**Background**

A public health service supplies artificial legs through its limb-fitting centres and buys them by tender. Many of its users have lost a leg above the knee but still work, kneel, walk on slopes and go out in all weather. They need a complete left above-knee prosthetic leg, from socket to shoe, whose knee resistance is controlled electronically at every step. This is a premium product: safety and function come before price.

**Goals**

- Carry a wearer of 125 kg and satisfy ISO 10328 for that mass. The wearer must be able to kneel on it with full weight.
- Resist 100 N·m at the knee while the wearer sits down, to 90° of bend, yet swing freely in walking.
- Bend at least 120° at the knee.
- Let the foot follow slopes, with at least 10° of ankle travel, and withstand 150 N·m there.
- Run 120 hours on one charge.
- Keep the knee able to support the wearer after a flat battery, lost power or any single failure in its control.
- Let the prosthetist tilt the socket and the foot at least 6° each way with hand tools.

**Constraints**

- 1,000 legs a year.
- At most 5 kg with the shoe.
- At most 100 mm wide at the knee, to go under trousers.
- In the reference size, the knee's centre stands 455 mm above the floor, to match the other leg. The shoe is EU 39.
- Joints between modules use the trade's four-sided pyramid adapters, 34 mm tube and M36 × 1.5 socket thread, so that centres can exchange modules.
- Outdoor and wet use from −10 to 60 °C, and one hour under 3 m of water.

The designer's answer:

**What the leg has to hold**

A 125 kg wearer weighs 1,226 N. The largest steady moments are 100 N·m at the knee and 150 N·m at the ankle. Sitting down through 90° in one second against 100 N·m means absorbing 157 W, while 120 hours on a small cell allows only milliwatts. So the knee must brake without being driven, and electricity may only steer the brake.

**Choosing the brake**

A vane damper on the knee axis would need only moderate pressure, but its straight vane edges and corners are hard to seal. A linear hydraulic damper behind the axis has round seals throughout, so I take that.

Its rod pin sits on a 26 mm lever, 46° above the axis when the leg is straight. The effective arm is 16.5 mm when straight, about 26 mm in mid-bend, 20 mm at 90° and 17 mm at 100°. The worst force is 100 N·m / 0.0165 m = 6.1 kN. On a 25 mm bore (491 mm²) that is 12.4 MPa. A 35 mm lever would lower the pressure, but it needs about 61 mm of stroke instead of 45 mm, in a shorter closed length. At full bend only 0.5 mm already remains between rod eye and wiper nut, so it doesn't fit.

The arm falls to 8 mm at 120°. A relief valve therefore opens at 15 MPa (7.4 kN), and in a deep squat the knee sinks onto its stop at 135°.

The 10 mm rod displaces 3.6 cm³ over its stroke. A spring-loaded accumulator in the same body takes that oil. Two rotary valves, one for each direction, meter the flow, and check valves let it return. Each spool has opposed ports, so pressure doesn't press it sideways. What remains is end thrust: 0.62 MPa × 28 mm² = 18 N on a small washer. I estimate 0.01 N·m to turn a valve, and the geared motor is rated at 0.03. At 600°/s it crosses the 116° travel in 0.2 s.

A return spring on each valve would shut it after a motor failure, but the motor would then fight the spring at every step. I leave it out, which costs me one of the goals.

**A shin built round the damper**

The damper stands between two 6 mm walls of one frame, milled from 7075 aluminium. Milling puts the bush seats, lower fork and sensing windows in one piece, and 1,000 a year doesn't repay dies. A carbon frame would be lighter but needs bonded inserts at the bush seats and the fork. The windows leave four bars of about 8 × 6 mm, and strain gauges on them tell the controller how the shin is loaded.

The knee head is also 7075. Its hardened 15 mm axle runs in two flanged composite bushes. If I simply add damper force and body weight, each carries (7.4 + 1.2) / 2 = 4.3 kN, or 36 MPa on 15 × 8 mm. The 8 mm lower damper pin sees 3.7 kN per shear plane, 74 MPa. Polyurethane pads end the travel both ways.

Frame, angle sensor and cover stack up to 86 mm across the knee. The cover is moulded ASA in three shells. Ribs behind the kneeling pad lead the load to the frame. Lower down, a 1.5 mm plate of hard stainless strip bridges the battery and stands on the walls; I estimate 600 MPa in it under full weight.

**Filling 455 mm**

The ankle axis stands at 96 mm and the ankle's pyramid base 54 mm above it. The frame ends 216 mm below the knee axis. That leaves 455 − 216 − 150 = 89 mm for the tube adapter. The short 34 mm tube is turned in one with its lower receiver, and a slit stainless clamp grips it. With a 27.5 mm bore, 150 N·m gives 68 MPa.

All three pyramids are hardened stainless 420, each held by four M5 screws. Four M8 set screws grip each one.

**Ankle and foot**

A rigid ankle with a springy foot would be lighter, but it pushes the knee forward on every downhill step. I use a passive hydraulic ankle with 10° down and 2° up. Its damper has a 22 mm bore and a 10 mm through rod, so the oil volume stays constant as it strokes. The smallest arm is 40.7 mm, at toe-up: 150 / 0.0407 = 3.7 kN, or 12.2 MPa on 302 mm². Two needle valves set the resistance by hand.

The toe spring is 42CrMo4 steel, tapered from 5 to 3 mm so that its whole length works. I estimate 760 MPa with full weight on the ball of the foot. Carbon would be lighter; steel needs no lay-up mould for each stiffness, and I pay for that in mass. The heel spring is 6 mm 7075 plate, with a rubber wedge above it.

**The socket's lower end**

The shell is 3.5 mm copolyester, vacuum-formed over a model of the wearer's limb, with a 2 mm LDPE liner. Plastic alone under four screws would creep. A cast A356 cup is therefore bonded inside, and its four studs pass through the shell and stand on the steel anchor, so the screws clamp only metal. Polypropylene would be tougher but takes glue badly.

**Making it**

At 1,000 a year, moulds pay for the covers, electronics case and small housings. Frame, knee head, ankle yoke, foot mount and both damper cylinders are milled from aluminium; pistons, glands, rods and valves are turned, with ground rods and spools. Motors, check valves, hydraulic seals, bushes, pins and cell are bought.

**Wires and water**

The board and a 2 Ah cell share a gasketed case inside the frame, with the gasket squeezed from 1.5 to 1 mm. Six harnesses leave the board. None crosses the knee axis: the angle sensor reads a magnet in the axle's end from outside. The only moving loom passes in a slack loop under the damper's lower pin, where the damper swings about 8°. Charging is inductive, through 1.8 mm of cover and gap, so no seal is opened.

**Assembly and service**

The knee damper is assembled, filled under vacuum and charged first. It is pinned to the head, and both slide into the frame from behind. Base pin and axle follow, then case, sensor, coil and covers. Foot, tube adapter and knee join at the pyramids, and the socket screws onto the receiver on the top one, so each module can be exchanged. A notch in each side shell lets a key reach the side screws of the socket joint at 115° of bend.

**Check against the brief**

- 125 kg and ISO 10328: missed at the toe spring and the ischial seat, the rest to be tested. The toe spring reaches an estimated 1,390 MPa, of 1,500 at yield, at 2,240 N, which is the standard's proof load for 100 kg; the higher loads for 125 kg would probably bend it for good. It must be thicker, sized for the 125 kg proof, ultimate and fatigue loads, which stiffens the forefoot. The ischial seat sees about 23 MPa of 45, with less margin under lasting load. That is too little for a part loaded at every step: a second layer of copolyester must be bonded on under the seat, sized by the plastic's fatigue and creep strength, as one formed sheet can't be thicker there alone. This bond and the cup's need a fatigue test.
- Kneeling: to be tested.
- 100 N·m to 90°: met by the sum above, which holds to 100°. Free swing is to be tested.
- Knee bend: met, 135°, or 128° with the socket tilted 7° into flexion, as it then meets the calf sooner.
- Ankle travel: met, 12°. The 150 N·m gives 12.2 MPa in the damper; to be proved by test.
- 120 hours: not shown. 3.7 V × 2 Ah / 0.06 W = 123 h, without the second valve that the next point asks for, but the 0.06 W is my guess, and an aged or cold cell gives less than 2 Ah. The mean power with that valve must be measured, and the cell sized for it at −10 °C and at the end of its life.
- Support after a failure: missed. A reserve capacitor can shut the flexion valve if the cell drops out, and firmware must do so on low charge or after a reset. But a failed motor, motor bridge or motor lead leaves its valve where it stands. A second valve in series with the flexion valve, shut by a spring, must close when the first fails to follow its command, or when a sensor, the processor or the power fails. Its room and its current have to be worked out, as the cell has at most 3 hours to spare.
- Alignment: laid out for 7° each way. At the socket a backed-out screw may meet the cover or rod eye sooner; to be tested.
- Mass: the budget is 4.25 kg with shoe. The metal springs and frame push my own sum to about 4.85 kg, so the 5 kg limit is to be confirmed on the scales; the changes above have only 0.15 kg to share. Their mass must be worked out first, and the frame lightened if they need more.
- Width: met, 86 mm. Knee height: met, 455 mm. Shoe: met, a bought EU 39 sneaker.
- Adapters, tube and socket thread: met, with three four-sided pyramids, 34 mm tube and M36 × 1.5.
- Temperature and immersion: to be tested.
- 1,000 a year: the processes are chosen for it. Price: not costed.

**Still open**

The model below doesn't have these yet, and each holds up its release:

- the spring-shut second valve
- the cell sized for the measured power with that valve
- the thicker toe spring
- the thicker ischial seat

design.py (build123d, millimetres) builds the pieces and their assembly, and ends with product, the parts list, where each made piece names the folder of its shop programs. Its other words: bodies: what moves as one, the first standing still; joins: how the copies of a body hold; joints: a tree, each at 0 in the pose drawn; stops: copies that meet at the end of a range; loops: pins that close a linkage; springs: their two ends; order: each copy with the way it comes from, and how far; show: about six seconds of the product at work; stands: false if it is held, hung or bolted down; in_place: wound, tied or threaded where it sits; carries: the load of its use; yearly: how many are made in a year; spec: the ratings, loads, sizes and flows of such a product; drives: what moves each axis; harnesses: wires and cables with their ends, holds and runs, cut to length. Part 1 of 4:

FILE: design.py
"""Left above-knee prosthetic leg: suction socket, microprocessor hydraulic knee, tube adapter, hydraulic ankle, spring foot and shoe."""

import functools
import math
from bisect import bisect
from collections import namedtuple
from itertools import accumulate

from build123d import *


X, Y, Z = Vector(1, 0, 0), Vector(0, 1, 0), Vector(0, 0, 1)
SIDES = (-1, 1)  # medial, lateral
COARSE = {2: 0.4, 2.5: 0.45, 3: 0.5, 4: 0.7, 5: 0.8, 6: 1, 8: 1.25}  # ISO 261 pitches
FINE = 1  # pitch of the fine threads

# A hole from its mouth "at" along "way". kind: drill, flat, ream, bore, tap, sink (90 degrees) or cone (60 degrees, a seal's lead-in). lead: chamfer at the mouth; past: tap drill beyond the thread; blunt: its floor is flat; core: a larger tap drill.
Bore = namedtuple("Bore", "at way d depth kind pitch lead past blunt core", defaults=("drill", None, 0, None, False, None))


def steps(start, *lands, edge=0.4, inside=False):
    """A turned profile [(diameter, z)] from lands (diameter, up to z), with its sharp corners chamfered."""
    out, points = (-1 if inside else 1), []
    for k, (d, end) in enumerate(lands):
        before = out * (d - lands[k - 1][0]) / 2 if k else edge
        after = out * (d - lands[k + 1][0]) / 2 if k + 1 < len(lands) else edge
        a, b = (min(edge, max(rise, 0)) for rise in (before, after))
        points += [(d - 2 * out * a, start), (d, start + a), (d, end - b), (d - 2 * out * b, end)]
        start = end
    return [p for k, p in enumerate(points) if not k or math.dist(p, points[k - 1]) > 1e-6]


def swung(point, angle):
    """A point (x, z) turned about y; a positive angle tips the top forward."""
    c, s = math.cos(math.radians(angle)), math.sin(math.radians(angle))
    return point[0] * c + point[1] * s, point[1] * c - point[0] * s


def sealed_bore(at, way, d, depth, thread, thread_depth):
    """A cylinder's bore behind the thread of its cap, with a lead-in for the seals."""
    return [Bore(at, way, d, depth, "bore"), Bore(at, way, thread, thread_depth, "tap", FINE, past=1.6), Bore(Vector(at) + way * (thread_depth + 1.6), way, d + 0.9, 0.9, "cone")]


def plugged(at, way, d, depth):
    """A drilling, and the seat of the expander plug that shuts it."""
    return [Bore(at, way, PLUG_D, PLUG_SEAT, "flat"), Bore(at, way, d, depth)]


def valved(at, way, depth):
    """A check valve's seat, behind the thread of the screw plug that shuts it."""
    return [Bore(at, way, SCREW_PLUG[0], SCREW_PLUG_SEAT, "tap", past=1, core=CHECK_D + 0.1), Bore(at, way, CHECK_SEAT, depth, "ream")]


# ---- Skeleton. The shin's sizes count from the knee axis, the ankle's from the ankle axis.
ANKLE_HEIGHT = 96  # over the floor, in the shoe
SHIN_LENGTH, ANKLE_AHEAD = 359, 10  # ankle axis below and ahead of the knee axis
KNEE_BEND, KNEE_RANGE = 62, 135
TOE_DOWN, TOE_UP = 10, 2
ALIGN_RANGE = {"tilt": 7, "lean": 7, "turn": 2}  # the turn is only the play of loose screws; toe-out is set at the tube clamp and the anchor

# ---- Modular pyramid adapter (the trade's four-screw system), three times
DOME_R, DOME_D, DOME_LAND = 22, 36, 1.5
DOME_CENTRE = DOME_LAND - math.sqrt(DOME_R**2 - (DOME_D / 2) ** 2)
PYRAMID_D, PYRAMID_TOP, PYRAMID_NECK, PYRAMID_FLATS, FLANK = 19.5, 20, 10.5, 16.5, 14
PYRAMID_WAIST = PYRAMID_FLATS - 2 * (PYRAMID_TOP - PYRAMID_NECK) * math.tan(math.radians(FLANK))
WAIST_R, PILOT_D, PILOT_L = 1, 28, 3  # the flanks' root radius; the pilot under the dome
PYRAMID_SCREWS = [(7 * s, 7 * t) for s in SIDES for t in SIDES]  # four M5 from behind clock it and carry the twist; 150 N m is 2.6 kN a screw, under their preload of 6
PYRAMID_BORES = [Bore((x, y, -PILOT_L), Z, 5, 7.2, "tap", past=1.3) for x, y in PYRAMID_SCREWS]
RELIEF_W, RELIEF_DEEP = 1.5, 1.4  # thread reliefs: width, and depth on the diameter
GRIP_Z, ALIGN_SCREW_L, BACK_OFF = 16, 16, 3.2 * 360  # where the M8 set screws bear; their length, which leaves 6 in the wall at full tilt; their turns to free the joint
GRIP_R = PYRAMID_FLATS / 2 - (PYRAMID_TOP - GRIP_Z) * math.tan(math.radians(FLANK))
SEAT_D, CUP_D = 31, 27.5  # a receiver's spherical seat and its hollow


def dome_z(d):
    return DOME_CENTRE + math.sqrt(DOME_R**2 - (d / 2) ** 2)


MOUTH = dome_z(SEAT_D)
SEAT = [(SEAT_D, MOUTH), (CUP_D, dome_z(CUP_D), DOME_R)]  # a third number is the radius of the arc that ends there
PYRAMID_OUT = [(PILOT_D - 1, -PILOT_L), (PILOT_D - 0.05, 0.5 - PILOT_L), (PILOT_D - 0.05, 0), (DOME_D, 0), (DOME_D, DOME_LAND), (PYRAMID_D, dome_z(PYRAMID_D), DOME_R),
               (PYRAMID_D, PYRAMID_TOP - 0.5), (PYRAMID_D - 1, PYRAMID_TOP)]
GRIPS = [Rot(0, 0, turn) * Pos(GRIP_R, 0, GRIP_Z) * Rot(0, 90 + FLANK, 0) for turn in (0, 90, 180, 270)]  # z points out along each set screw
GRIP_BORES = [Bore((g * Pos(0, 0, 17)).position, -Plane(g).z_dir, 8, 15, "tap", past=2) for g in GRIPS]

# ---- Tube adapter and tube clamp: 34 mm modular tube
TUBE_D, TUBE_FROM, TUBE_TO = 34, 28, 51  # the short tube is turned in one with its receiver: 120 N m is 54 MPa
FOOT_RECEIVER_OUT = [(39, MOUTH), (44, 14, 20), (37, 25, 20), (TUBE_D - 0.02, TUBE_FROM), (TUBE_D - 0.02, TUBE_TO - 0.5), (TUBE_D - 1, TUBE_TO)]
FOOT_RECEIVER_IN = [*SEAT, (CUP_D, TUBE_TO)]
CLAMP_FLOOR, CLAMP_END, CLAMP_D = 38, 57, 37.5
CLAMP_OUT = [(37, MOUTH), (41, 13, 20), (39, 19, 20), (35, 22), (35, 33), (CLAMP_D, 36), (CLAMP_D, CLAMP_END)]
CLAMP_IN = [*SEAT, (CUP_D, CLAMP_FLOOR), (TUBE_D, CLAMP_FLOOR), (TUBE_D, CLAMP_END - 0.5), (TUBE_D + 1, CLAMP_END)]
LUG_W, LUG_EDGE, LUG_ROUND, SLIT = 18, 4.8, 4, 1.5  # pinch lugs: width, metal beyond the M5 screw's axis, corner radius, slit
CLAMP_PINCH, CLAMP_LUG_FROM = (21, 50, -1), 43  # the screw's radius and height, and the side of its head
SAW_D, CLAMP_SAW, ANCHOR_SAW = 50, (-37, 48), -40  # slitting saw, and where its centre stops


def pinch_bores(radius, z, side):
    return [Bore((-radius, side * y, z), Y * -side, d, deep, kind) for y, d, deep, kind in ((LUG_W / 2 + 6, 9, 6, "flat"), (LUG_W / 2, 5.5, LUG_W / 2, "flat"), (0, 5, LUG_W / 2 + 1.8, "tap"))]


CLAMP_BORES = pinch_bores(*CLAMP_PINCH)

# ---- Socket, in the knee head's frame. Rows: height, y from, y to, x from, x to, fullness
HEAD_TOP, HEAD_PYRAMID_X = 20, 8
ANCHOR_THREAD, ANCHOR_PITCH = 36, 1.5  # M36 x 1.5 lamination anchor
ANCHOR_FROM, ANCHOR_TO, ANCHOR_D, ANCHOR_TURN = 21.5, 32.4, 52, 75  # over the pyramid's base; the lug points inward and back
ANCHOR_PINCH, ANCHOR_LUG = (28, 28, 1), (23.5, ANCHOR_TO)
ANCHOR_OUT = [*steps(ANCHOR_FROM, (45.5, ANCHOR_FROM + 1), (49, ANCHOR_LUG[0]), edge=0.3)[:-2], (49, ANCHOR_LUG[0]), *((ANCHOR_D, z) for z in ANCHOR_LUG)]  # two rings step down to the receiver
ANCHOR_IN = steps(ANCHOR_FROM, (ANCHOR_THREAD, ANCHOR_TO), edge=0.2, inside=True)
ANCHOR_SCREWS = [(Rot(0, 0, s * turn) * Pos(21.5, 0)).position for s in SIDES for turn in (35, 105)]
ANCHOR_BORES = [*pinch_bores(*ANCHOR_PINCH), *(Bore(p + Z * ANCHOR_TO, -Z, 4, 6.8, "tap", past=1.1) for p in ANCHOR_SCREWS)]
KNEE_RECEIVER_TOP = 32
KNEE_RECEIVER_OUT = [(34.5, MOUTH), (44, 15, 30), (44, ANCHOR_FROM), (ANCHOR_THREAD, ANCHOR_FROM), (ANCHOR_THREAD, KNEE_RECEIVER_TOP - 1), (ANCHOR_THREAD - 2, KNEE_RECEIVER_TOP)]
KNEE_RECEIVER_IN = [*SEAT, (CUP_D, KNEE_RECEIVER_TOP)]
KNEE_RECEIVER_GROOVES = [(ANCHOR_THREAD - 2, ANCHOR_FROM, ANCHOR_FROM + 2.5)]
SOCKET_ROWS = [(49, -18, 18, -14, 26, 2), (52.5, -29, 28, -20, 36, 2), (56, -38, 36, -22.5, 44, 2), (62, -47, 45, -25, 54, 2.1), (75, -59, 58, -31, 68, 2.1), (97, -69, 70, -40, 82, 2.1),
               (130, -75, 79, -52, 90, 2.1), (200, -81, 84, -63, 96, 2.1), (298, -88, 89, -70, 101, 2.15)]
SOCKET_END, SOCKET_WALL, INNER_WALL = HEAD_TOP + ANCHOR_TO, 3.5, 2
INNER_DEPTH = SOCKET_WALL + 0.1
SOCKET_RINGS, GIRTH = 44, 48  # sections up the socket, and points round each
SWELL_TURN, SWELL_SPREAD = 238, 62  # the wall swells toward the valve: degrees round from the front, and to each side
SWELL = [(50, 6), (56, 13), (75, 19), (105, 20), (130, 16), (200, 13), (298, 10)]  # height, and how far
SWELL_BACK = [(72, 0.5), (108, 1)]  # low down only this share of it goes backward, so that the wall clears the calf at full bend
# The quadrilateral brim, every 30 degrees from the front by the lateral side: height, how far it stands out, and width of its lip. Both walls roll outward, so that the skin lies on R10
BRIM = [(310, -2, 0), (318, 2, 0), (325, 3, 0), (326, -1, 0),  # flat front wall, channel of the rectus, high lateral wall
        (316, 2, 0), (297, 3, 3), (285, 0, 15), (284, 0, 19), (283, 0, 13),  # gluteal channel, then the level ischial seat: 1226 N on it is 23 MPa
        (276, 0, 1), (284, 4, 0), (300, 1, 0)]  # low under the pubis, channel of the adductor
BRIM_FROM, BRIM_R, SHELL_LIP, INNER_LIP, LIP_ROUND, MODEL_END = 150, 5, 2, 4, 1.5, 355  # the last is the end of the limb's plaster model
# A cup is bonded into the shell's end and spreads the moment into the wall: 1226 N with 100 N m is 13 MPa there, of the 45 at which it yields.
DISTAL_T, DISTAL_RIM, DISTAL_FADE = 6, 73, 150  # the cup's floor and rim; where the inner socket is back on the shell
DISTAL_SEAT = Vector(HEAD_PYRAMID_X, 0, SOCKET_END)
DISTAL_STUD, DISTAL_FLOOR = 7.5, SOCKET_END + SOCKET_WALL + DISTAL_T  # four studs of the cup key the shell and stand on the anchor: the screws clamp metal only
DISTAL_BORES = [Bore((Pos(HEAD_PYRAMID_X, 0, DISTAL_FLOOR) * Rot(0, 0, ANCHOR_TURN) * Pos(p)).position, -Z, 4.3, DISTAL_T + SOCKET_WALL + 1, lead=2.4) for p in ANCHOR_SCREWS]
SHELL_HOLES = [Bore((b.at.X, b.at.Y, SOCKET_END), Z, DISTAL_STUD + 0.2, SOCKET_WALL + 1.5) for b in DISTAL_BORES]
VALVE_AT, VALVE_WAY = Vector(-24, -58, 89), Vector(-0.66, -0.56, -0.5).normalized()
VALVE_FACE = Plane(origin=VALVE_AT, x_dir=Z.cross(VALVE_WAY), z_dir=VALVE_WAY)
FLAT_BLEND, FLAT_CROWN = 2.5, 0.7  # the swelling rounds over into the valve's flat across this depth
VALVE_WALL, VALVE_FLANGE, VALVE_THREAD, VALVE_CAP_THREAD, VALVE_RING_H = 4, 31, 24, 18, 6
VALVE_SEAL_D, VALVE_SEAL_T, VALVE_SEAL_SET, CAP_SEAL_W = 30, 2, 1.7, 2.1  # flange and ring squeeze a washer on each side of the inner socket
VALVE_SEALS = [SOCKET_WALL + VALVE_SEAL_SET / 2 + k * (VALVE_SEAL_SET + INNER_WALL) for k in (0, 1)]  # their depths under the flat
VALVE_DEEP = VALVE_SEALS[1] + VALVE_SEAL_SET / 2
VALVE_HOLE = [Bore(VALVE_AT, -VALVE_WAY, VALVE_THREAD + 0.25, 15)]
VALVE_SEAT_OUT = steps(-VALVE_DEEP - 2, (VALVE_FLANGE, -VALVE_DEEP), (VALVE_THREAD, VALVE_RING_H), edge=0.7)
VALVE_SEAT_IN = steps(-VALVE_DEEP - 2, (14, -VALVE_WALL), (VALVE_CAP_THREAD, VALVE_RING_H - CAP_SEAL_W), (VALVE_CAP_THREAD + 1, VALVE_RING_H), edge=0.2, inside=True)
VALVE_SEAT_RECESSES = [(VALVE_CAP_THREAD + 0.3, -VALVE_WALL, RELIEF_W - VALVE_WALL)]
VALVE_SEAT_GROOVES = [(VALVE_THREAD - RELIEF_DEEP, -VALVE_WALL, RELIEF_W - VALVE_WALL)]
VALVE_RING_D, VALVE_RIBS, FLUTE_D, FLUTE_R = 42, 48, 2, 21.5
VALVE_RING_OUT, VALVE_RING_IN = steps(0, (VALVE_RING_D, VALVE_RING_H - 0.5)), steps(0, (VALVE_THREAD, VALVE_RING_H - 0.5), edge=0.2, inside=True)
VALVE_CAP_H, VALVE_WELL = 11, 7
VALVE_CAP_OUT = steps(-8, (VALVE_CAP_THREAD, 0), (33, VALVE_CAP_H), edge=0.8)
VALVE_CAP_GROOVES = [(VALVE_CAP_THREAD - RELIEF_DEEP, -CAP_SEAL_W, 0)]
VALVE_CAP_BORES = [Bore((0, 0, VALVE_CAP_H), -Z, 18, VALVE_CAP_H - VALVE_WELL, "flat"), Bore((0, 0, VALVE_WELL), -Z, 1.7, 7)]
VALVE_VENTS = [Bore((5 * s, 0, VALVE_WELL), -Z, 2.5, 16) for s in SIDES]  # air lifts the disc on its way out
VALVE_DISC_D, VALVE_DISC_HOLE, SHEET_T = 16, 2.3, 1

# ---- Knee head, axle and frame; all but the head's barrel lies inside the cover
BARREL_R, HUB_R, HEAD_HALF, NOSE_Z, HEAD_CORNER = 33, 12, 20.9, 4, 3.2
# The knee cap turns with the head. It fills the cover's throat at every bend, and lies flush with the crown when the wearer sits. Rows: degrees up from the front, radius in the middle and at the edges
KNEE_CAP = [(63, 34.5, 34.2), (45, 34.7, 34.4), (28, 34.8, 34.4), (10, 35.6, 34.8), (-5, 37.2, 35.3), (-20, 38.9, 35.5), (-35, 39.2, 35.5), (-56, 39.2, 35.5), (-77, 39.2, 35.5), (-99, 39.2, 35.5)]
CAP_HALF, CAP_WALL, CAP_SKIRT, CAP_GAP = 28.6, 1.7, -9, 0.5  # its skirt, from so far below the middle of its arc, is as narrow as the head
CAP_MIDDLE = (KNEE_CAP[0][0] + KNEE_CAP[-1][0]) / 2
CAP_IN_HEAD = Rot(0, -CAP_MIDDLE, 0)
CAP_NOTCH = (20, 29, 20)  # radii and height of the cone in which the receiver tilts
LEVER, LEVER_RISE, LEVER_BOSS = 26, 46, 7.25  # the rod pin lies behind the axis and so many degrees above it
LEVER_PIN, LEVER_FORK = swung((-LEVER, 0), LEVER_RISE), -9.5
PIN_D, PIN_SEAT, BUSH_D, EYE_W, EYE_R, EYE_L, FORK_GAP = 8, 7.98, 10, 12, 7.25, 18, 12.4
AXLE_D, BEARING_D, BEARING_W, BEARING_FLANGE = 15, 17, 8, 23  # flanged composite bushes: 4.1 kN on one is 34 MPa, a quarter of their rating
AXLE_HALF, AXLE_THREAD = 30.2, 10
AXLE_OUT = steps(-AXLE_HALF, (AXLE_D - 0.02, AXLE_HALF))
AXLE_BORES = [Bore((0, 0, s * AXLE_HALF), Z * -s, AXLE_THREAD, 9.5, "tap", FINE, past=2) for s in SIDES]
AXLE_FLAT, AXLE_FLAT_L = 7, 10
AXLE_CAP_D, AXLE_CAP_H, MAGNET_D, MAGNET_H = 21, 2.5, 6, 2.5
AXLE_CAP_OUT = steps(-8, (AXLE_THREAD, 0), (AXLE_CAP_D, AXLE_CAP_H), edge=0.3)
AXLE_CAP_GROOVES = [(AXLE_THREAD - RELIEF_DEEP, -RELIEF_W, 0)]
MAGNET_POCKET = [Bore((0, 0, AXLE_CAP_H), -Z, MAGNET_D + 0.1, MAGNET_H, "flat")]


def spanner_holes(radius, z, depth=2.5):
    return [Bore((radius * s, 0, z), -Z, 2, depth) for s in SIDES]


def pyramid_seat(at, way, deep):
    """The pilot's seat, and the four screws' holes."""
    return [Bore(at, way, PILOT_D, PILOT_L + 0.1, "flat", lead=0.4), *(Bore(Vector(at) + Vector(x, y), way, 5.3, deep) for x, y in PYRAMID_SCREWS)]


AXLE_CAP_HOLES = spanner_holes(7.5, AXLE_CAP_H, AXLE_CAP_H + 0.5)
AXLE_LOCK, HEAD_GRIP = (2 * X - Z).normalized(), 7  # the axle's set screw is reached over the bridge; metal over the pyramid screws' heads
AXLE_LOCK_HOLE = [Bore(AXLE_LOCK * (HUB_R + 0.5), -AXLE_LOCK, 4, 7, "tap")]
HEAD_BORES = [Bore((0, HEAD_HALF, 0), -Y, AXLE_D, 2 * HEAD_HALF + 1, "ream", lead=0.4), Bore((LEVER_PIN[0], HEAD_HALF, LEVER_PIN[1]), -Y, PIN_SEAT, 2 * HEAD_HALF + 1, "ream", lead=0.4),
              Bore((HEAD_PYRAMID_X, 0, HEAD_TOP + 6), -Z, DOME_D + 1, 6, "flat"), *pyramid_seat((HEAD_PYRAMID_X, 0, HEAD_TOP), -Z, HEAD_GRIP + 0.5),
              *(Bore((HEAD_PYRAMID_X + x, y, -HUB_R), Z, 9, HUB_R + HEAD_TOP - HEAD_GRIP, "flat") for x, y in PYRAMID_SCREWS)]
CHEEK_R, CHEEK_IN, CHEEK_OUT, WALL_OUT, FORK_IN, FORK_OUT, BASE_HALF = 23, 22, 33, 28, 13, 26.5, 24  # the two walls alone keep the knee from swaying sideways
FRAME_END, BASE_TOP, FRAME_BACK = -216, -207, -14
BEVEL_FROM, BEVEL_TURN, BEVEL = 20, 140, 45  # the base's rear corners lie inside the cover, and run out without a step: radius at its end, degrees round from the front, slope
BEVELS = [Rot(0, 0, s * BEVEL_TURN) * Pos(BEVEL_FROM, 0, FRAME_END) * Rot(0, 90 + BEVEL, 0) for s in SIDES]  # z points out of the metal, and x down the slope
DAMPER_PIVOT = (-1, -192)
BUMPER_T, BUMPER_L, BUMPER_W, BUMPER_X, BUMPER_SUNK = 4, 38, 16, 23.2, 1.5  # polyurethane, 95 Shore A, in a pocket: 4.5 MPa at the 60 N m of late stance, 7.6 at 100
STOP_T, STOP_L, STOP_W, PAD_CORNER = 2, 40, 12, 3.2
BRIDGE_BACK, BRIDGE_R, BRIDGE_TOP, BRIDGE_BOTTOM = HUB_R + STOP_T, 32.4, NOSE_Z - BUMPER_T + BUMPER_SUNK, -22  # the knee cap passes in front of the bridge
COVER_SCREWS, COVER_PEG, HEEL_SCREW = [(14, -49, 30), (-6, -39, 38.5)], (0, -120), (9.5, 21)  # (x, z, y under the head); (x, z); (x, y)
FRONT_SCREWS, FRONT_TAB = [(24.5, CHEEK_OUT, -13), (11, WALL_OUT, -130)], 3.5  # the front shell's tabs lie on the frame's sides, under the side shells
FRONT_BORES = [Bore((x, s * (y + FRONT_TAB + 0.5), z), Y * -s, 3.4, FRONT_TAB + 1, "flat") for s in SIDES for x, y, z in FRONT_SCREWS]
CASE_SCREWS, SENSOR_SCREW_X, DOCK_SCREW = [(15, -68), (9, -143)], 19, (21.5, -186)
WALL_DRILL, WALL_TAP = (WALL_OUT - CHEEK_IN + past for past in (1, 1.5))  # through a wall
FRAME_BORES = [Bore((0, CHEEK_OUT, 0), -Y, BEARING_D, 2 * CHEEK_OUT + 0.5, "ream"), *(Bore((0, s * CHEEK_OUT, 0), Y * -s, AXLE_CAP_D + 0.5, CHEEK_OUT - CHEEK_IN - BEARING_W, "flat") for s in SIDES),
               Bore((DAMPER_PIVOT[0], FORK_OUT, DAMPER_PIVOT[1]), -Y, PIN_SEAT, 2 * FORK_OUT + 1, "ream", lead=0.4),
               *pyramid_seat((0, 0, FRAME_END), Z, BASE_TOP - FRAME_END + 0.5),
               *(Bore((x, s * WALL_OUT, z), Y * -s, 3, WALL_TAP, "tap") for x, z, _ in COVER_SCREWS for s in SIDES),
               *(Bore((COVER_PEG[0], s * WALL_OUT, COVER_PEG[1]), Y * -s, 5, WALL_DRILL) for s in SIDES),
               *(Bore((x, s * WALL_OUT, z), Y * -s, 3.4, WALL_DRILL) for x, z in CASE_SCREWS for s in SIDES),
               *(Bore((s * SENSOR_SCREW_X, CHEEK_OUT, 0), -Y, 3, 7, "tap") for s in SIDES),
               *(Bore((HEEL_SCREW[0], s * HEEL_SCREW[1], FRAME_END), Z, 3, 7, "tap") for s in SIDES),
               *(Bore((x, s * y, z), Y * -s, 3, WALL_TAP, "tap") for x, y, z in FRONT_SCREWS for s in SIDES),
               *(Bore((FRAME_BACK, s * DOCK_SCREW[0], DOCK_SCREW[1]), X, 3, 7, "tap") for s in SIDES)]

# ---- Knee damper, along z from its lower pin. 25 mm bore, 45 mm stroke: 100 N m at the knee, at any bend up to 100 degrees, is at most 6.1 kN and 12.5 MPa.
# Its arm is 16 mm when straight, 26 at 55 degrees, 20 at 90, 17 at 100 and 8 at 120; dead centre lies beyond the flexion stop.
# A relief valve from the lower chamber to the accumulator opens at 15 MPa, 7.4 kN: in a deep squat the knee then sinks onto its stop.
# Bending: lower chamber > flexion valve > accumulator > check valve > gallery > upper chamber. Straightening: upper chamber > gallery > extension valve > accumulator > check valve > lower chamber.
# It is filled under vacuum and shut; then 1.1 cm3 more is pumped in through the charge valve, which lowers the accumulator's piston 3 mm. Cooling to -10 C takes half of that.
BORE_D, ROD_D, ROD_THREAD, STORE_D, STORE_THREAD, GLAND_THREAD = 25, 10, 8, 22, 24, 27
BODY_FROM, BLOCK_FROM, STORE_TOP, CHAMBER_FROM, BLOCK_TO, RIB_TO, BODY_TO = 14, 36, 52, 63, 75, 128.5, 137
BODY_R, NECK_D, STORE_R, BLOCK_BACK, BLOCK_FRONT, BLOCK_HALF, RIB_R = 16, 30.8, 14, -28, -8, 18.5, 6.5
PORT_FACE, PORT_FACE_HALF = -29.5, 10  # the block's back bulges, so that over half a plug's diameter of metal lies between the flexion port's plug and the spool
VALVE_X, VALVE_Y, GALLERY_X, GALLERY_D, STORE_PORT, LOW_PORT, HIGH_PORT = -20.5, 8.5, -18, 4.2, 50, 65, 121
# A hub on each motor's shaft runs on a thrust washer, which takes the 7 to 18 N that the oil puts on the spool. The spool floats in its bore; its tang lies loose in the hub's slot.
HUB_D, HUB_FROM, HUB_TO, SLOT_W, SLOT_DEEP, TANG_PLAY, THRUST_D = 7.9, 0.5, 8.2, 2, 1.6, 0.12, 5.5  # heights count from the motor plate
SPOOL_D, SPOOL_L, VALVE_TRAVEL, VALVE_SET = 6, 33.5, 116, 40  # swing is metered from 0 to 54 degrees, stance from there to 107, where it is shut
VALVE_OPEN, STOP_SIDE = (0, 90), (270, 90)  # flexion, extension: the line of its two ports, and where its stop screw stands
CROSS_D, CROSS_Z, NECK_Z = 2.5, 28.3, 14  # the cross holes at the ports and in the neck
TAPER_W, TAPER_DEEP, TAPER_FROM, TAPER_TO = 0.5, 0.45, -80, -22  # two slits that deepen toward the cross hole: yielding at 30 to 120 degrees a second takes 23 degrees of the valve
NOTCH_AT, NOTCH_H = 0.88, 1.9  # the hub's notch meets a screw head at both ends of the travel; the encoder counts from there
NOTCH_TURNS = [stop - start - VALVE_TRAVEL / 2 for stop, start in zip(STOP_SIDE, VALVE_OPEN)]
SPOOL_LAND = SPOOL_D - 0.01  # ground, in a reamed bore
SPOOL_OUT = steps(HUB_TO - SLOT_DEEP + 0.1, (SPOOL_LAND, SPOOL_L), edge=0.3)
SPOOL_GROOVES = [(4.35, 9.5, 10.9), (4.6, 12, 16.2), (4.8, 30.1, 31)]  # stem seal; neck at the accumulator's port; joins the two ports
SPOOL_BORES = [Bore((0, 0, SPOOL_L), -Z, 2.8, SPOOL_L - NECK_Z + 1)]
SPOOL_HOLES = [Bore((3.2, 0, z), -X, CROSS_D, 6.6) for z in (NECK_Z, CROSS_Z)]
HUB_OUT, HUB_BORES, HUB_SCREW = steps(HUB_FROM, (HUB_D, HUB_TO), edge=0.3), [Bore((0, 0, HUB_TO), -Z, 3.01, HUB_TO, "ream")], Bore((4, 0, 4), -X, 2, 3.7, "tap", past=0.7)
CHECK_D, CHECK_SEAT, CHECK_L, CHECK_Z = 5, 4.97, 7, 53
BYPASS_D, BYPASS_SEAT, BYPASS_L = 6.5, 6.47, 9  # the upper chamber's check valve passes 5 l/min, at 450 degrees a second, on 3.2 bar
REFILL_D, REFILL_SEAT, REFILL_L, REFILL_Y, REFILL_Z = 8, 7.97, 10, -5, 54  # the lower chamber's passes 6 l/min on 2 bar
RELIEF_Y = 6.5  # the relief valve is a cartridge of the bypass valve's size
PLUG_D, PLUG_L, PLUG_SEAT, TOP_PLUG = 4, 4, 3.8, (5, 5.5)  # ball expander plugs: diameter and length
SCREW_PLUG, SCREW_PLUG_SEAT = (6, 5), 5.5  # M6, with sealant: it doesn't spread a thin wall
BYPASS_PLUG_D, BYPASS_PLUG_L = 7, 7.3  # an O-ring seals it and the motor plate holds it in, against 25 N
BYPASS_PLUG_OUT, BYPASS_PLUG_GROOVES = steps(0, (BYPASS_PLUG_D - 0.1, BYPASS_PLUG_L), edge=0.3), [(5.35, 4.5, 5.9)]
CHARGE_AT, CHARGE_DEEP, CHARGE_DROP_Y = Vector(-9, BLOCK_HALF, 57), 14, 1.5  # the charge valve's port, and the drilling from it down to the accumulator
PROBE_X, PROBE_D, PROBE_L = -24, 2.4, 6  # a thermistor in the motor plate touches the valve block
BITE = 0.08  # how much larger than its bore a plug is once it is set, and a pressed filter disc
MOTOR_SCREW, PLATE_DOWEL, DOWEL_D, PLATE_T, MOTOR_PITCH, MOTOR_SINK = (-11.3, 15), (-25, 15), 2.5, 3.5, 9, 1.8
PORTS = [((PORT_FACE, 0, STORE_PORT), X, 3.3, 20.5), ((PORT_FACE, -VALVE_Y, LOW_PORT), X, 3, 23.5),
         ((VALVE_X, BLOCK_HALF, LOW_PORT), -Y, 3, 20), ((GALLERY_X - RIB_R, 0, HIGH_PORT), X, 3.3, 14)]  # mouth, way, diameter, depth
FILL_PORT = Bore((VALVE_X, BLOCK_HALF, STORE_PORT), -Y, 4, 6.1, "tap", past=21)  # on the accumulator's side of the valves
CYLINDER_PORTS = [FILL_PORT, *valved(CHARGE_AT, -Y, CHARGE_DEEP), *(b for port in PORTS for b in plugged(*port))]
CYLINDER_BORES = [*sealed_bore((0, 0, BODY_TO), -Z, BORE_D, BODY_TO - CHAMBER_FROM, GLAND_THREAD, 5.9), *sealed_bore((0, 0, BODY_FROM), Z, STORE_D, STORE_TOP - BODY_FROM, STORE_THREAD, 9.5),
                  Bore((GALLERY_X, 0, RIB_TO), -Z, *TOP_PLUG, "flat"), Bore((GALLERY_X, 0, RIB_TO), -Z, GALLERY_D, 48),
                  *(b for y, seat, port in ((REFILL_Y, REFILL_SEAT, 6), (RELIEF_Y, BYPASS_SEAT, 5.2))
                    for b in (Bore((0, y, CHAMBER_FROM), -Z, seat, CHAMBER_FROM - REFILL_Z, "ream"), Bore((0, y, STORE_TOP), Z, port, 2))),
                  Bore((CHARGE_AT.X, CHARGE_DROP_Y, STORE_TOP), Z, 3.3, CHARGE_AT.Z - STORE_TOP + 0.5),
                  Bore((GALLERY_X, 0, BLOCK_FROM), Z, BYPASS_SEAT, CHECK_Z + BYPASS_L - BLOCK_FROM, "ream"), Bore((GALLERY_X, 0, BLOCK_FROM), Z, 5.2, 46),
                  Bore((GALLERY_X, 0, BLOCK_FROM), Z, BYPASS_PLUG_D, BYPASS_PLUG_L + 0.2, "ream"), Bore((GALLERY_X, 0, BLOCK_FROM), Z, BYPASS_PLUG_D + 0.6, 0.6, "cone"),
                  *(Bore((VALVE_X, s * VALVE_Y, BLOCK_FROM + HUB_TO + 0.2), Z, SPOOL_D + 0.8, 0.8, "cone") for s in SIDES),
                  *(Bore((PLATE_DOWEL[0], s * PLATE_DOWEL[1], BLOCK_FROM), Z, DOWEL_D - 0.02, 3, "ream") for s in SIDES),
                  *(Bore((VALVE_X, s * VALVE_Y, BLOCK_FROM), Z, d, deep, kind) for s in SIDES for d, deep, kind in ((8.5, HUB_TO + 0.2, "flat"), (SPOOL_D, SPOOL_L + 0.6, "ream"))),
                  *(Bore((VALVE_X, s * (VALVE_Y + MOTOR_PITCH / 2), BLOCK_FROM), Z, 4, 2, "flat") for s in SIDES),
                  *(Bore((MOTOR_SCREW[0], s * MOTOR_SCREW[1], BLOCK_FROM), Z, 3, 6.5, "tap") for s in SIDES)]
PLATE_BORES = [*(Bore((x, s * y, 0), -Z, d, PLATE_T + 0.5, "ream") for s in SIDES for x, y, d in ((VALVE_X, VALVE_Y, 4.01), (*PLATE_DOWEL, DOWEL_D + 0.02))),  # the motors' bosses and two dowels centre the drive
               *(Bore((MOTOR_SCREW[0], s * MOTOR_SCREW[1], 0), -Z, 3.4, PLATE_T + 0.5) for s in SIDES),
               *(Bore((VALVE_X, s * VALVE_Y + t * MOTOR_PITCH / 2, 0), -Z, 1.8, PLATE_T + 0.5) for s in SIDES for t in SIDES),
               *(Bore((VALVE_X, s * (VALVE_Y - MOTOR_PITCH / 2), 0), -Z, 3.3, MOTOR_SINK, "flat") for s in SIDES), Bore((PROBE_X, 0, 0), -Z, PROBE_D + 0.1, PLATE_T + 0.5)]
CAN_DEEP, CAN_WALL, CAN_EAR, CAN_FLOOR = 38, 1, 2, 2
LOOM_MOUTH, LOOM_WAY, LOOM_WALL = Vector(-18, 0, -CAN_DEEP), (X - Z).normalized(), 2.5  # the loom leaves by a chamfer, outside the circle that the base cap's tang sweeps
SHIM_T = 0.5  # chosen from 0.3 to 0.8, so that the tightened cap's pin lies square to the valve block
BASE_CAP_FLANGE, BASE_CAP_TOP, TANG, TANG_HALF = 8.6, BODY_FROM + 8, 8.5, 11.5  # the bushes stand proud of the tang and take its side thrust
BASE_CAP_OUT = [(2 * STORE_R - 4, -TANG), (2 * STORE_R, 2 - TANG), (2 * STORE_R, BODY_FROM - SHIM_T), (STORE_THREAD, BODY_FROM - SHIM_T), (STORE_THREAD, BASE_CAP_TOP - 0.7), (STORE_THREAD - 1.4, BASE_CAP_TOP)]
BASE_CAP_GROOVES = [(STORE_THREAD - RELIEF_DEEP, BODY_FROM - SHIM_T, BODY_FROM + RELIEF_W)]
# The spring gives 12 N/mm: with the air that is sealed in behind the piston, 2.5 to 6.2 bar, which straightens the knee with 0.3 to 1 N m.
# It is 37 long when straight, 27.6 at full bend (860 MPa), 24.6 with the oil at 80 C besides (1000 MPa), and 23.1 solid.
SPRING_D, SPRING_WIRE, SPRING_FREE, SPRING_COILS, SPRING_SEAT = 16, 2.2, 45, 7.5, 10
SPRING_POCKET = [Bore((0, 0, BASE_CAP_TOP), -Z, SPRING_D + 0.5, BASE_CAP_TOP - SPRING_SEAT, "flat")]
BASE_CAP_HOLES = [Bore((0, TANG_HALF, 0), -Y, BUSH_D, 2 * TANG_HALF + 1, "ream", lead=0.4)]  # the cap has no vent, and sealant in its thread: the spring room stays dry
STORE_PISTON_H, STORE_PISTON_WELL, STORE_EMPTY = 10, 8, 39  # of the cylinder's alloy, so that its play stays when hot
STORE_PISTON_OUT, STORE_PISTON_GROOVES = steps(0, (STORE_D - 0.1, STORE_PISTON_H)), [(18.6, 3.4, 6.05)]
STORE_PISTON_BORES = [Bore((0, 0, 0), Z, SPRING_D + 0.5, STORE_PISTON_WELL, "flat")]
PISTON_H, ROD_L, ROD_STUD, GLIDE_DEEP = 10, 72.5, 8, 4.9  # the piston seals' grooves are to ISO 7425-1
PISTON_OUT, PISTON_GROOVES, PISTON_BORES = steps(0, (BORE_D - 0.08, PISTON_H)), [(BORE_D - GLIDE_DEEP, 3.9, 6.1)], [Bore((0, 0, PISTON_H), -Z, ROD_THREAD, PISTON_H + 2, "tap", FINE)]
ROD_OUT = steps(0.5 - PISTON_H, (ROD_THREAD, 0), (ROD_D - 0.02, ROD_L), (ROD_THREAD, ROD_L + ROD_STUD))
ROD_GROOVES = [(ROD_THREAD - RELIEF_DEEP, -RELIEF_W, 0), (ROD_THREAD - RELIEF_DEEP, ROD_L, ROD_L + RELIEF_W)]
EYE_BORES = [Bore((0, EYE_W / 2, 0), -Y, BUSH_D, EYE_W + 1, "ream", lead=0.4), Bore((0, 0, -EYE_L), Z, ROD_THREAD, ROD_STUD + 1.5, "tap", FINE, past=1.6, blunt=True)]  # the thread is blind, so the bush's seat is whole
GLAND_NOSE, GLAND_H, CUP_SEAL_D, CUP_SEAL_H, CUP_FROM, CUP_TO, WIPER_THREAD, GUIDE_D, GUIDE_L = -14.5, 9.5, 18, 5, -3, 3, 22, 12, 10
GLAND_OUT = steps(GLAND_NOSE, (BORE_D - 0.06, -5.5), (GLAND_THREAD, 0), (30, GLAND_H))
GLAND_IN = steps(GLAND_NOSE, (GUIDE_D, GLAND_NOSE + GUIDE_L), (ROD_D + 0.5, CUP_FROM), (CUP_SEAL_D, CUP_TO), (WIPER_THREAD, GLAND_H), edge=0.3, inside=True)
GLAND_GROOVES = [(21.6, -13.3, -10.65), (GLAND_THREAD - RELIEF_DEEP, -RELIEF_W, 0)]  # 2 mm of close-fitting land back the O-ring, short of the lead-in
GLAND_RECESSES = [(WIPER_THREAD + 0.3, CUP_TO, CUP_TO + RELIEF_W)]
GLAND_HOLES = spanner_holes(13, GLAND_H)
WIPER_H = GLAND_H - CUP_TO + 1
WIPER_OUT, WIPER_IN, WIPER_HOLES = steps(0, (WIPER_THREAD, WIPER_H), edge=0.7), steps(0, (ROD_D + 0.2, WIPER_H), edge=0.2, inside=True), spanner_holes(8.3, WIPER_H)
ROD_RING_D = 12.5  # groove of a 9.8 x 1.5 O-ring on a 10 mm rod
WIPER_RECESSES = [(ROD_RING_D, 3.5, 5.5)]

# ---- Electronics. The case's frame: x across, y up from its top end, z forward from its back.
CASE_AT, CASE_LEAN = (27.3, -36), 4.5
CASE_W, CASE_L, CASE_H, CASE_FLOOR, CASE_RIM, CASE_END, CASE_LUG = 42, 142, 7.8, 1.5, 3.25, 5.5, 4.2
GASKET_T, GASKET_SET, GASKET_W, LID_T, LID_HIGH, LID_LOW = 1.5, 1, 3, 1.6, 14.2, 11.7
LID_BOSS, LID_SIDE, LID_END, LID_PITCH = 5.5, CASE_W / 2 + 1.6, CASE_L / 2 - 0.6, 34  # the screws stand outside the gasket, on bosses that set its squeeze
LID_SCREWS = [(s * x, y - CASE_L / 2) for s in SIDES for x, y in ((14, -LID_END), (LID_SIDE, -LID_PITCH), (LID_SIDE, 0), (LID_SIDE, LID_PITCH), (14, LID_END))]
CELL_W, CELL_L, CELL_T = 34, 52, 10
BOARD_W, BOARD_L, BOARD_T, BOARD_Y, BOARD_Z, BOARD_HOLE = 34, 56, 1.2, -97.5, 3.9, 2.4
BOARD_SCREWS, BEEPER = [(s * 13.8, t * 18) for s in SIDES for t in SIDES], (-10.8, -6.3)
SOCKETS = {"J1": ("GH", 0, 1, "VBAT NTC GND"), "J2": ("SH", 0, -1, "GND FLEX_A FLEX_B HALL_ON FLEX_M1 FLEX_M2 GND EXT_A EXT_B HALL_ON EXT_M1 EXT_M2 OIL_NTC GND"),  # JST family, x, end of the board, pins
           "J3": ("SH", 9, 1, "SCL SDA +3V3 GND"), "J4": ("SH", -12.9, -1, "+3V3 GND TOE_P HEEL_P"), "J5": ("SH", 12.9, -1, "+3V3 GND TOE_N HEEL_N"), "J6": ("SH", -9, 1, "COIL_A COIL_B")}
LEAD_Z, LEAD_HIGH, LEAD_LOW, LEAD_HOLE, LOOM_HOLE = 5.2, -61.5, -133.5, 2.4, 3.6
LOOM_BORE = [Bore(LOOM_MOUTH, -LOOM_WAY, LOOM_HOLE, LOOM_WALL + 0.5)]
GROMMET_WALL, GROMMET_T, GROMMET_SQUEEZE = 1.8, 3, 0.25  # each lead is potted in its grommet on the bench, and drops into an open notch under the lid's gasket
TIE_TAB = 7  # the loom is tied to a tab of this length, so that its swing doesn't work the seal
LEAD_NOTCHES = [Plane((s * (CASE_W - CASE_RIM) / 2, y, LEAD_Z), Y, X).location for s in SIDES for y in (LEAD_HIGH, LEAD_LOW)]
LOOM_NOTCH = Plane((0, CASE_END - GROMMET_T / 2 - CASE_L, LEAD_Z), X, -Y).location
SENSOR_D, SENSOR_T, SENSOR_GAP, SENSOR_CAP_D, SENSOR_CAP_H = 26, 1, 3.2, 32, 6.6
SENSOR_LEAD_HOLE = [Bore((0, SENSOR_CAP_D / 2 + 1, 2.1), -Y, 2, 6)]  # the lead is potted in it
DOCK_BACK, DOCK_IN, DOCK_WALL, DOCK_FROM, DOCK_TO, COIL_D, COIL_T = -32.5, 16.2, 1.6, -190, -167, 20, 1.2
DOCK_LEAN, DOCK_MAGNET_H = 2.5, 4  # the magnet holds the charger on the cover
COIL_Z, CHARGER_SEAT, CHARGER_SEAT_D, CHARGER_WALL, PEDESTAL_D = -176, -41, 25, 1.5, 12  # a flat on the calf for the charger
CHARGER_IN_SHIN = Pos(CHARGER_SEAT, 0, COIL_Z) * Rot(0, 0, -1.2)  # each half of the seat falls away from the seam, as draft
COIL_FACE = CHARGER_SEAT + CHARGER_WALL + 0.3  # 1.8 under it, of the 2.5 that Qi allows
# A window in each wall of the frame leaves four bars of 8 x 6 as a load cell, 45 clear of the pyramid's screws. Each bar has a half bridge; the front two make the toe bridge, the rear two the heel bridge.
# Their difference is the shin's moment (390 microstrain at 100 N m). Their sum is the load less the damper's push (90 at 1226 N, 540 at the relief valve's 7.4 kN); the damper is idle when swing is freed. Both are zeroed in every swing.
GAUGE_X, GAUGE_Z, WINDOW_H, WINDOW_R, GAUGE_L, GAUGE_W, GAUGE_T = (-6, 8), -161, 18, 3.2, 10, 4, 0.4

# ---- Knee cover. Rows: height, half width, x from, x to, fullness in front and behind, x of the widest line
COVER = [(-218.5, 29.5, -34, 27, 3.4, 2.5, 2), (-192, 32.5, -42, 31, 3.8, 2.5, 3), (-165, 35, -42, 34.5, 4, 2.4, 4), (-130, 38, -44, 38, 4, 2.4, 5), (-95, 40, -42, 42, 4, 3, 6),
         (-68, 41, -30, 44.5, 4, 4.5, 7), (-45, 42, -22, 47, 4, 6, 7), (-24, 43, -28, 50, 4, 6, 5), (35, 43, -35.5, 51, 3.8, 6, -1)]
COVER_CROWN, COVER_WALL, COVER_FLOOR, COVER_LAP, LAP_TOP, COVER_GAP, INLAY_DEEP, THROAT = 35, 2.5, 2, 4, -3, 0.25, 1.15, 29
KNEEL_RIBS, KNEEL_RIB_T, KNEEL_FROM, RIB_ROOT = range(14, -17, -6), 1.8, 27, 1  # the ribs behind the pad: their tops, thickness, rear edge and root radius
KNEEL_WEB = 31.3  # two webs lead a kneeling load from them to the frame's cheeks
# Below the ribs a channel of hard stainless strip bridges the cell and stands on the frame's walls: 1226 N on it is 600 MPa and 1 mm, short of the case's lid
GUARD_AT, GUARD_LEAN, GUARD_L, GUARD_HALF, GUARD_T, GUARD_BEND = (46.35, -23), 6.1, 46, 24.7, 1.5, 6
GUARD_IN_SHIN = Pos(GUARD_AT[0], 0, GUARD_AT[1]) * Rot(0, GUARD_LEAN, 0) * Plane.ZY.location
DRAFT, SHUT_OFF = 0.6, 3.5  # degrees: on the mouldings' ribs and walls, and where steel shuts on steel
LUG_ROOM, LUG_ROOM_HALF = [(-50, -22), (-12.5, -27, 3), (-12.5, -51, 3), (-50, -58)], 37  # for the anchor's lug at full bend
KEY_BEND, KEY_NOTCH = 115, 5  # at this bend a 4 mm key reaches the socket's two side alignment screws through a notch in each shell's rear edge
SEAM = [(21, 45), (24, 26), (31, 11), (33.5, -10), (31, -55), (28, -92), (23, -155), (17, -225)]
CALF_OPENING = [(-THROAT, 50), (-THROAT, -92, 60), (-22, -126.5, 19), (0, -128), (22, -126.5, 19), (THROAT, -92, 60), (THROAT, 50)]  # lets the socket fold in
THROAT_LIP = [(22.5, -THROAT), (32, 0), (22.5, THROAT)]  # the seam runs on across the crown in this arc
HEEL_CUT = [(-60, -182), (-21.5, -203, 12), (-2.5, -228), (-60, -228)]
PAD_OUTLINE = [(-23, 22, 6), (-30, -5, 40), (-31, -62, 3), (31, -62, 3), (30, -5, 40), (23, 22, 6)]
PAD_BAR = [(-31.5, -63.5, 1), (-30, -71, 3), (30, -71, 3), (31.5, -63.5, 1)]

PAD_RIBS, RIB_PITCH, RIB_TOP, RIB_GAP, RIB_HALF = 17, 3.8, 6, 1.4, 24
STRIP_OUT, STRIP_EDGE = 39.2, [(20, 27.3), (10, 30.4), (-3, 30.8), (-14, 29.7), (-23.5, 22.2), (-30.1, 6)]  # the strips run from the throat to this line (x, z) on the shoulder
SIDE_PANEL = [(-16, -137, 6), (-16, -225), (6, -225), (11, -137, 9)]
TEARDROP, TEARDROP_FLOOR = [(14, -49, 7), (5, -37, 2)], 32  # the two circles (x, z, radius) of the recess round the front screw, and the y of its floor
SCREW_WELL, BOSS_WALL, PEG_W, PEG_L = 6.4, 1.5, 4.6, 3.5  # the bosses and the ribbed peg inside each side shell

# ---- Ankle
YOKE_TOP, YOKE_HALF, YOKE_IN, YOKE_BOSS, YOKE_POCKET, EAR_R, EAR_GAP = 54, 26, 19.1, 15, 39, 7.5, 16.4
TOP_PIN, HEEL_PIN = (-48, 46.5), (-37, -35)  # the damper's pins on yoke and foot mount
SHAFT_D, SHAFT_BUSH_D, MOUNT_HALF, MOUNT_BOSS, MOUNT_SOLE, MOUNT_BOLT = 12, 14, 18, 12.5, -43, (-16, 9)
YOKE_BORES = [Bore((0, YOKE_HALF, 0), -Y, SHAFT_D, 2 * YOKE_HALF + 1, "ream", lead=0.4), Bore((TOP_PIN[0], YOKE_HALF, TOP_PIN[1]), -Y, PIN_SEAT, 2 * YOKE_HALF + 1, "ream"),
              *pyramid_seat((-ANKLE_AHEAD, 0, YOKE_TOP), -Z, YOKE_TOP - YOKE_POCKET + 0.5)]
MOUNT_BORES = [Bore((0, MOUNT_HALF, 0), -Y, SHAFT_BUSH_D, 2 * MOUNT_HALF + 1, "ream", lead=0.5), Bore((0, -MOUNT_HALF, 0), Y, SHAFT_BUSH_D + 1, 0.5, "sink"),
               Bore((HEEL_PIN[0], MOUNT_HALF, HEEL_PIN[1]), -Y, PIN_SEAT, 2 * MOUNT_HALF + 1, "ream", lead=0.4), Bore((4, MOUNT_HALF, -25), -Y, 18, 2 * MOUNT_HALF + 1, "flat"),
               *(Bore((MOUNT_BOLT[0], s * MOUNT_BOLT[1], MOUNT_SOLE), Z, 8, 17, "tap", past=2) for s in SIDES)]
SHAFT_OUT = steps(0.2 - YOKE_HALF, (SHAFT_D - 0.02, YOKE_HALF - 0.2))
SHAFT_BORES = [Bore((0, 0, s * (YOKE_HALF - 0.2)), Z * -s, 6, 11, "tap") for s in SIDES]
ANKLE_CAP_H = 2.6
ANKLE_CAP_OUT = [(4.6, -9), (6, -8.3), (6, 0), (28, 0), (28, 0.8), (18, ANKLE_CAP_H)]
ANKLE_CAP_GROOVES, ANKLE_CAP_HOLES = [(6 - RELIEF_DEEP, -RELIEF_W, 0)], spanner_holes(6.5, ANKLE_CAP_H, 1.1)
BAND_D, BAND_HOLE, BAND_TAB, BAND_TAB_W, BAND_TURN = 47, 36.4, 45, 18, 15

# ---- Ankle damper, along z from its upper pin. Through rod, 22 mm bore: 150 N m at the ankle is 3.6 kN and 12 MPa
# Each of the two galleries joins the chambers through a needle and a check valve, one for each direction.
# Between the medial needle and its check valve the pressure is always low: a sprung piston there holds 0.4 cm3, of which warming from -10 to 60 C takes 0.22.
# It is filled under vacuum and shut; then 0.3 cm3 is pumped under that piston through a charge valve.
POT_FROM, POT_CHAMBER, POT_PISTON_L, POT_STROKE, POT_NOSE = 9, 21.5, 9, 9, 14
POT_TO = POT_CHAMBER + POT_PISTON_L + POT_STROKE + POT_NOSE
WING_X, WING_Y, WING_HALF, WING_R, NEEDLE_Z, RETURN_Z, GALLERY_END, POT_CHECK_Z = 8.5, 15, 26, 13, 22.6, 38.4, 19.5, 28.5
WING_BACK, POT_BELLY, POT_SHOULDER = 5.5, [(POT_FROM, 19), (31, 24.5), (POT_TO, 19)], 5  # the body's front swells into the yoke's arch: z, and x there
POT_EYE_D, POT_EYE_TOP, POT_EYE_ROUND, POT_EYE_HALF, POT_EYE_THREAD, POT_EYE_NOSE, POT_EYE_END = 20, 0.1 - EAR_R, 3.5, EAR_GAP / 2 - 0.2, 16, 14.3, 17.4  # the eye's nose backs the tail rod's seal
POT_SHIM_T = 0.5  # lapped to suit from 0.4 to 0.9, so that the tightened eye's pin lies square to the body within 2 degrees; it is sunk in the body
POT_EYE_OUT = [(POT_EYE_D - 2 * POT_EYE_ROUND, POT_EYE_TOP), (POT_EYE_D, POT_EYE_TOP + POT_EYE_ROUND, POT_EYE_ROUND), *steps(0, (POT_EYE_D, POT_FROM), (POT_EYE_THREAD, POT_EYE_NOSE), (POT_EYE_THREAD - RELIEF_DEEP, POT_EYE_END), edge=0.3)[2:]]
POT_EYE_GROOVES, TAIL_ROOM = [(POT_EYE_THREAD - RELIEF_DEEP, POT_FROM, POT_FROM + RELIEF_W)], [Bore((0, 0, POT_EYE_END), -Z, ROD_D + 0.2, 10.8, "flat")]
POT_EYE_HOLES = [Bore((0, POT_EYE_HALF, 0), -Y, BUSH_D, EAR_GAP + 1, "ream", lead=0.3)]
NEEDLE_THREAD, NEEDLE_PITCH, NEEDLE_NECK, BLEED_L = 5, 0.5, 2.2, 10
BLEED_Z = NEEDLE_Z - NEEDLE_NECK / 2 - 0.15 - BLEED_L  # the bleed screw's tip stands in the needle's neck, and keeps it from being screwed out
RESERVE_AT, RESERVE_D, RESERVE_PORT, RESERVE_FROM, RESERVE_Z, RESERVE_FULL, RESERVE_H, BREATHER_T = (0.3, -17.3), 8, 26.5, 25, 31, 34.5, 5, 2
RESERVE_OUT, RESERVE_GROOVES = steps(0, (RESERVE_D - 0.1, RESERVE_H), edge=0.3), [(6.35, 2.4, 3.8)]
RESERVE_SPRING_D, RESERVE_WIRE, RESERVE_FREE, RESERVE_COILS, RESERVE_FITTED = 7, 0.7, 24.5, 7, POT_TO - BREATHER_T - RESERVE_Z - RESERVE_H  # 0.7 to 3 bar
POT_FRONT, TAIL_VENT, POT_CHARGE_DEEP, POT_STOP_D = 15.5, 15.3, 13.5, 18.5  # the front ports are spot-faced to the first; the piston's stop faces land outside the seal's groove
POT_GLAND_H, POT_GUIDE_L, POT_SEAL_D, POT_SEAL_H = 2.5, 8, 14, 3
POT_EYE_VENT = [Bore((POT_EYE_THREAD / 2, 0, TAIL_VENT), -X, 1.5, 4)]
POT_BORES = [*sealed_bore((0, 0, POT_TO), -Z, STORE_D, POT_TO - POT_CHAMBER, STORE_THREAD, 5.4),
             Bore((0, 0, POT_CHAMBER), -Z, ROD_D + 0.1, 7, "bore"), *sealed_bore((0, 0, POT_FROM), Z, POT_SEAL_D, POT_EYE_END + POT_SEAL_H + 0.2 - POT_FROM, POT_EYE_THREAD, POT_EYE_NOSE + 1.5 - POT_FROM),
             Bore((0, 0, POT_FROM), Z, POT_EYE_D + 0.5, POT_SHIM_T, "flat"),
             Bore((*RESERVE_AT, POT_TO), -Z, RESERVE_D, POT_TO - RESERVE_FROM, "ream", blunt=True), Bore((*RESERVE_AT, POT_TO), -Z, RESERVE_D + 0.6, 0.6, "cone"),
             *(b for s in SIDES for b in valved((WING_X, s * WING_Y, POT_TO), -Z, POT_TO - GALLERY_END))]
POT_DRILLINGS = [*(((WING_X, s * WING_HALF, RETURN_Z), Y * -s, 2, 21.5) for s in SIDES), ((POT_FRONT, -WING_Y - 1, RESERVE_PORT), -X, 2, 13)]
POT_PORTS = [Bore((POT_FRONT, 0, TAIL_VENT), -X, 2, 11),  # vent of the tail rod's room, under a waterproof patch
             *(Bore(Vector(at) + X * 10, -X, d, 10, "flat") for at, d in (((POT_FRONT, 0, TAIL_VENT), 14), (POT_DRILLINGS[2][0], 8))),
             *(b for port in POT_DRILLINGS for b in plugged(*port)), *valved((*RESERVE_AT, POT_FROM), Z, POT_CHARGE_DEEP), Bore((*RESERVE_AT, POT_FROM), Z, 2.5, RESERVE_FROM - POT_FROM),
             *(b for s in SIDES for b in (Bore((WING_X, s * WING_HALF, NEEDLE_Z), Y * -s, SPOOL_D, 4.2, "flat"), Bore((WING_X, s * WING_HALF, NEEDLE_Z), Y * -s, NEEDLE_THREAD, 10.3, "tap", NEEDLE_PITCH, past=4.3),
                                          Bore((WING_X, s * WING_HALF, NEEDLE_Z), Y * -s, 2, 21.5), Bore((WING_X, s * WING_HALF, NEEDLE_Z), Y * -s, SPOOL_D + 0.6, 0.6, "cone"),
                                          Bore((WING_X, s * WING_Y, POT_FROM), Z, 6, BLEED_Z - POT_FROM, "flat"), Bore((WING_X, s * WING_Y, BLEED_Z), Z, 3, 8.7, "tap", past=0.8)))]
POT_GLAND_OUT = steps(-POT_NOSE, (STORE_D - 0.06, -5), (STORE_THREAD, 0), (26.5, POT_GLAND_H), edge=0.3)
POT_GLAND_IN = steps(-POT_NOSE, (GUIDE_D, POT_GUIDE_L - POT_NOSE), (ROD_D + 0.2, POT_GLAND_H), edge=0.2, inside=True)
POT_GLAND_GROOVES, POT_GLAND_RECESSES = [(18.6, -12.8, -10.15), (STORE_THREAD - RELIEF_DEEP, -RELIEF_W, 0)], [(POT_SEAL_D, -5, -1.8), (ROD_RING_D, -0.4, 1.6)]  # rod seal, wiper
POT_GLAND_HOLES = spanner_holes(9, POT_GLAND_H)
POT_ROD_END = round(math.dist(swung(TOP_PIN, -TOE_DOWN), HEEL_PIN) - EYE_L, 2)
POT_ROD_OUT = steps(7, (ROD_D - 0.02, POT_CHAMBER + 0.05), (POT_STOP_D, POT_CHAMBER + 2), (STORE_D - 0.08, POT_CHAMBER + POT_PISTON_L - 2), (POT_STOP_D, POT_CHAMBER + POT_PISTON_L - 0.05),
                    (ROD_D - 0.02, POT_ROD_END), (ROD_THREAD, POT_ROD_END + ROD_STUD), edge=0.3)
POT_ROD_GROOVES = [(STORE_D - GLIDE_DEEP, POT_CHAMBER + 3.4, POT_CHAMBER + 5.6), (ROD_THREAD - RELIEF_DEEP, POT_ROD_END, POT_ROD_END + RELIEF_W)]
NEEDLE_OUT = [(1, -16.2), (2.8, -13.8), (4, -13.8), (4, -8.9), (NEEDLE_THREAD, -8.4), (NEEDLE_THREAD, -3.5), (SPOOL_D - 0.1, -3.5), (SPOOL_D - 0.1, -0.2), (SPOOL_D - 0.5, 0)]
NEEDLE_GROOVES, NEEDLE_KEY, NEEDLE_KEY_DEEP = [(4.35, -2.7, -1.3), (4.3, -4.4, -3.5), (NEEDLE_NECK, -13, -8.9)], 2, 2
NEEDLE_PILOT = [Bore((0, 0, 0), -Z, NEEDLE_KEY + 0.05, NEEDLE_KEY_DEEP + 0.5)]

# ---- Foot, in the product's frame. The springs' middle lines (x, z)
TOE_T, TOE_TIP, TOE_HALF, HEEL_T, HEEL_HALF, LEAF_HALF, SPRING_BEND, SPLIT_W = 5, 3, 27, 6, 30, 26, 40, 6  # the heel spring fills the shell's heel
TOE_FULCRUM, TOE_EASE = 5, 0.5  # its top falls away from here, by so much at the first bend; under full load it rolls onto the mount's nose
INSOLE, SHOE_WALL, SHELL_WALL, SOCK_WALL = 18.5, 2, 2.5, 0.8
SPRING_FLOOR = INSOLE + SHELL_WALL + SOCK_WALL
TOE_ROOT = ANKLE_HEIGHT + MOUNT_SOLE - TOE_T / 2
TOE_LINE = [(-44, TOE_ROOT), (31, TOE_ROOT), (88, SPRING_FLOOR + HEEL_T + TOE_T / 2), (146, SPRING_FLOOR + HEEL_T + TOE_T / 2)]
HEEL_LINE = [(x, SPRING_FLOOR + HEEL_T / 2 + rise) for x, rise in ((-58, 0), (-22, 0), (20, 6), (62, 0), (160, 0))]
SOLE_BOLT, TOE_SPLIT, HEEL_SPLIT = (133, 13), 102, 90
HEEL_LIP, LIP_T, TOE_POCKET, KEEL_ROOM = -46, 4, 147, SOCK_WALL + 0.2  # the shell closes over both ends of the heel spring
WEDGE_X, WEDGE_L, WEDGE_W, WEDGE_H = -33, 20, 38, 21  # rubber between the springs' tails takes four fifths of the heel strike
WEDGE_Z = (SPRING_FLOOR + HEEL_T + TOE_ROOT - TOE_T / 2) / 2
FOOT_ROWS = [(-70, -35, 35, 0, 150, (4, 6), 26), (-25, -36, 36, 0, 150, (4, 6), 26), (0, -35, 36.5, 0, 140, (4, 6), 26), (20, -34, 37, 0, 113, (3.6, 6), 26), (40, -33, 38, 0, 88, (3, 6), 26),
             (76, -39, 43, 0, 68, (2.6, 6), 26), (115, -44, 47, 0, 56, (2.8, 6), 26), (180, -38, 43, 0, 50, (2.8, 6), 26)]
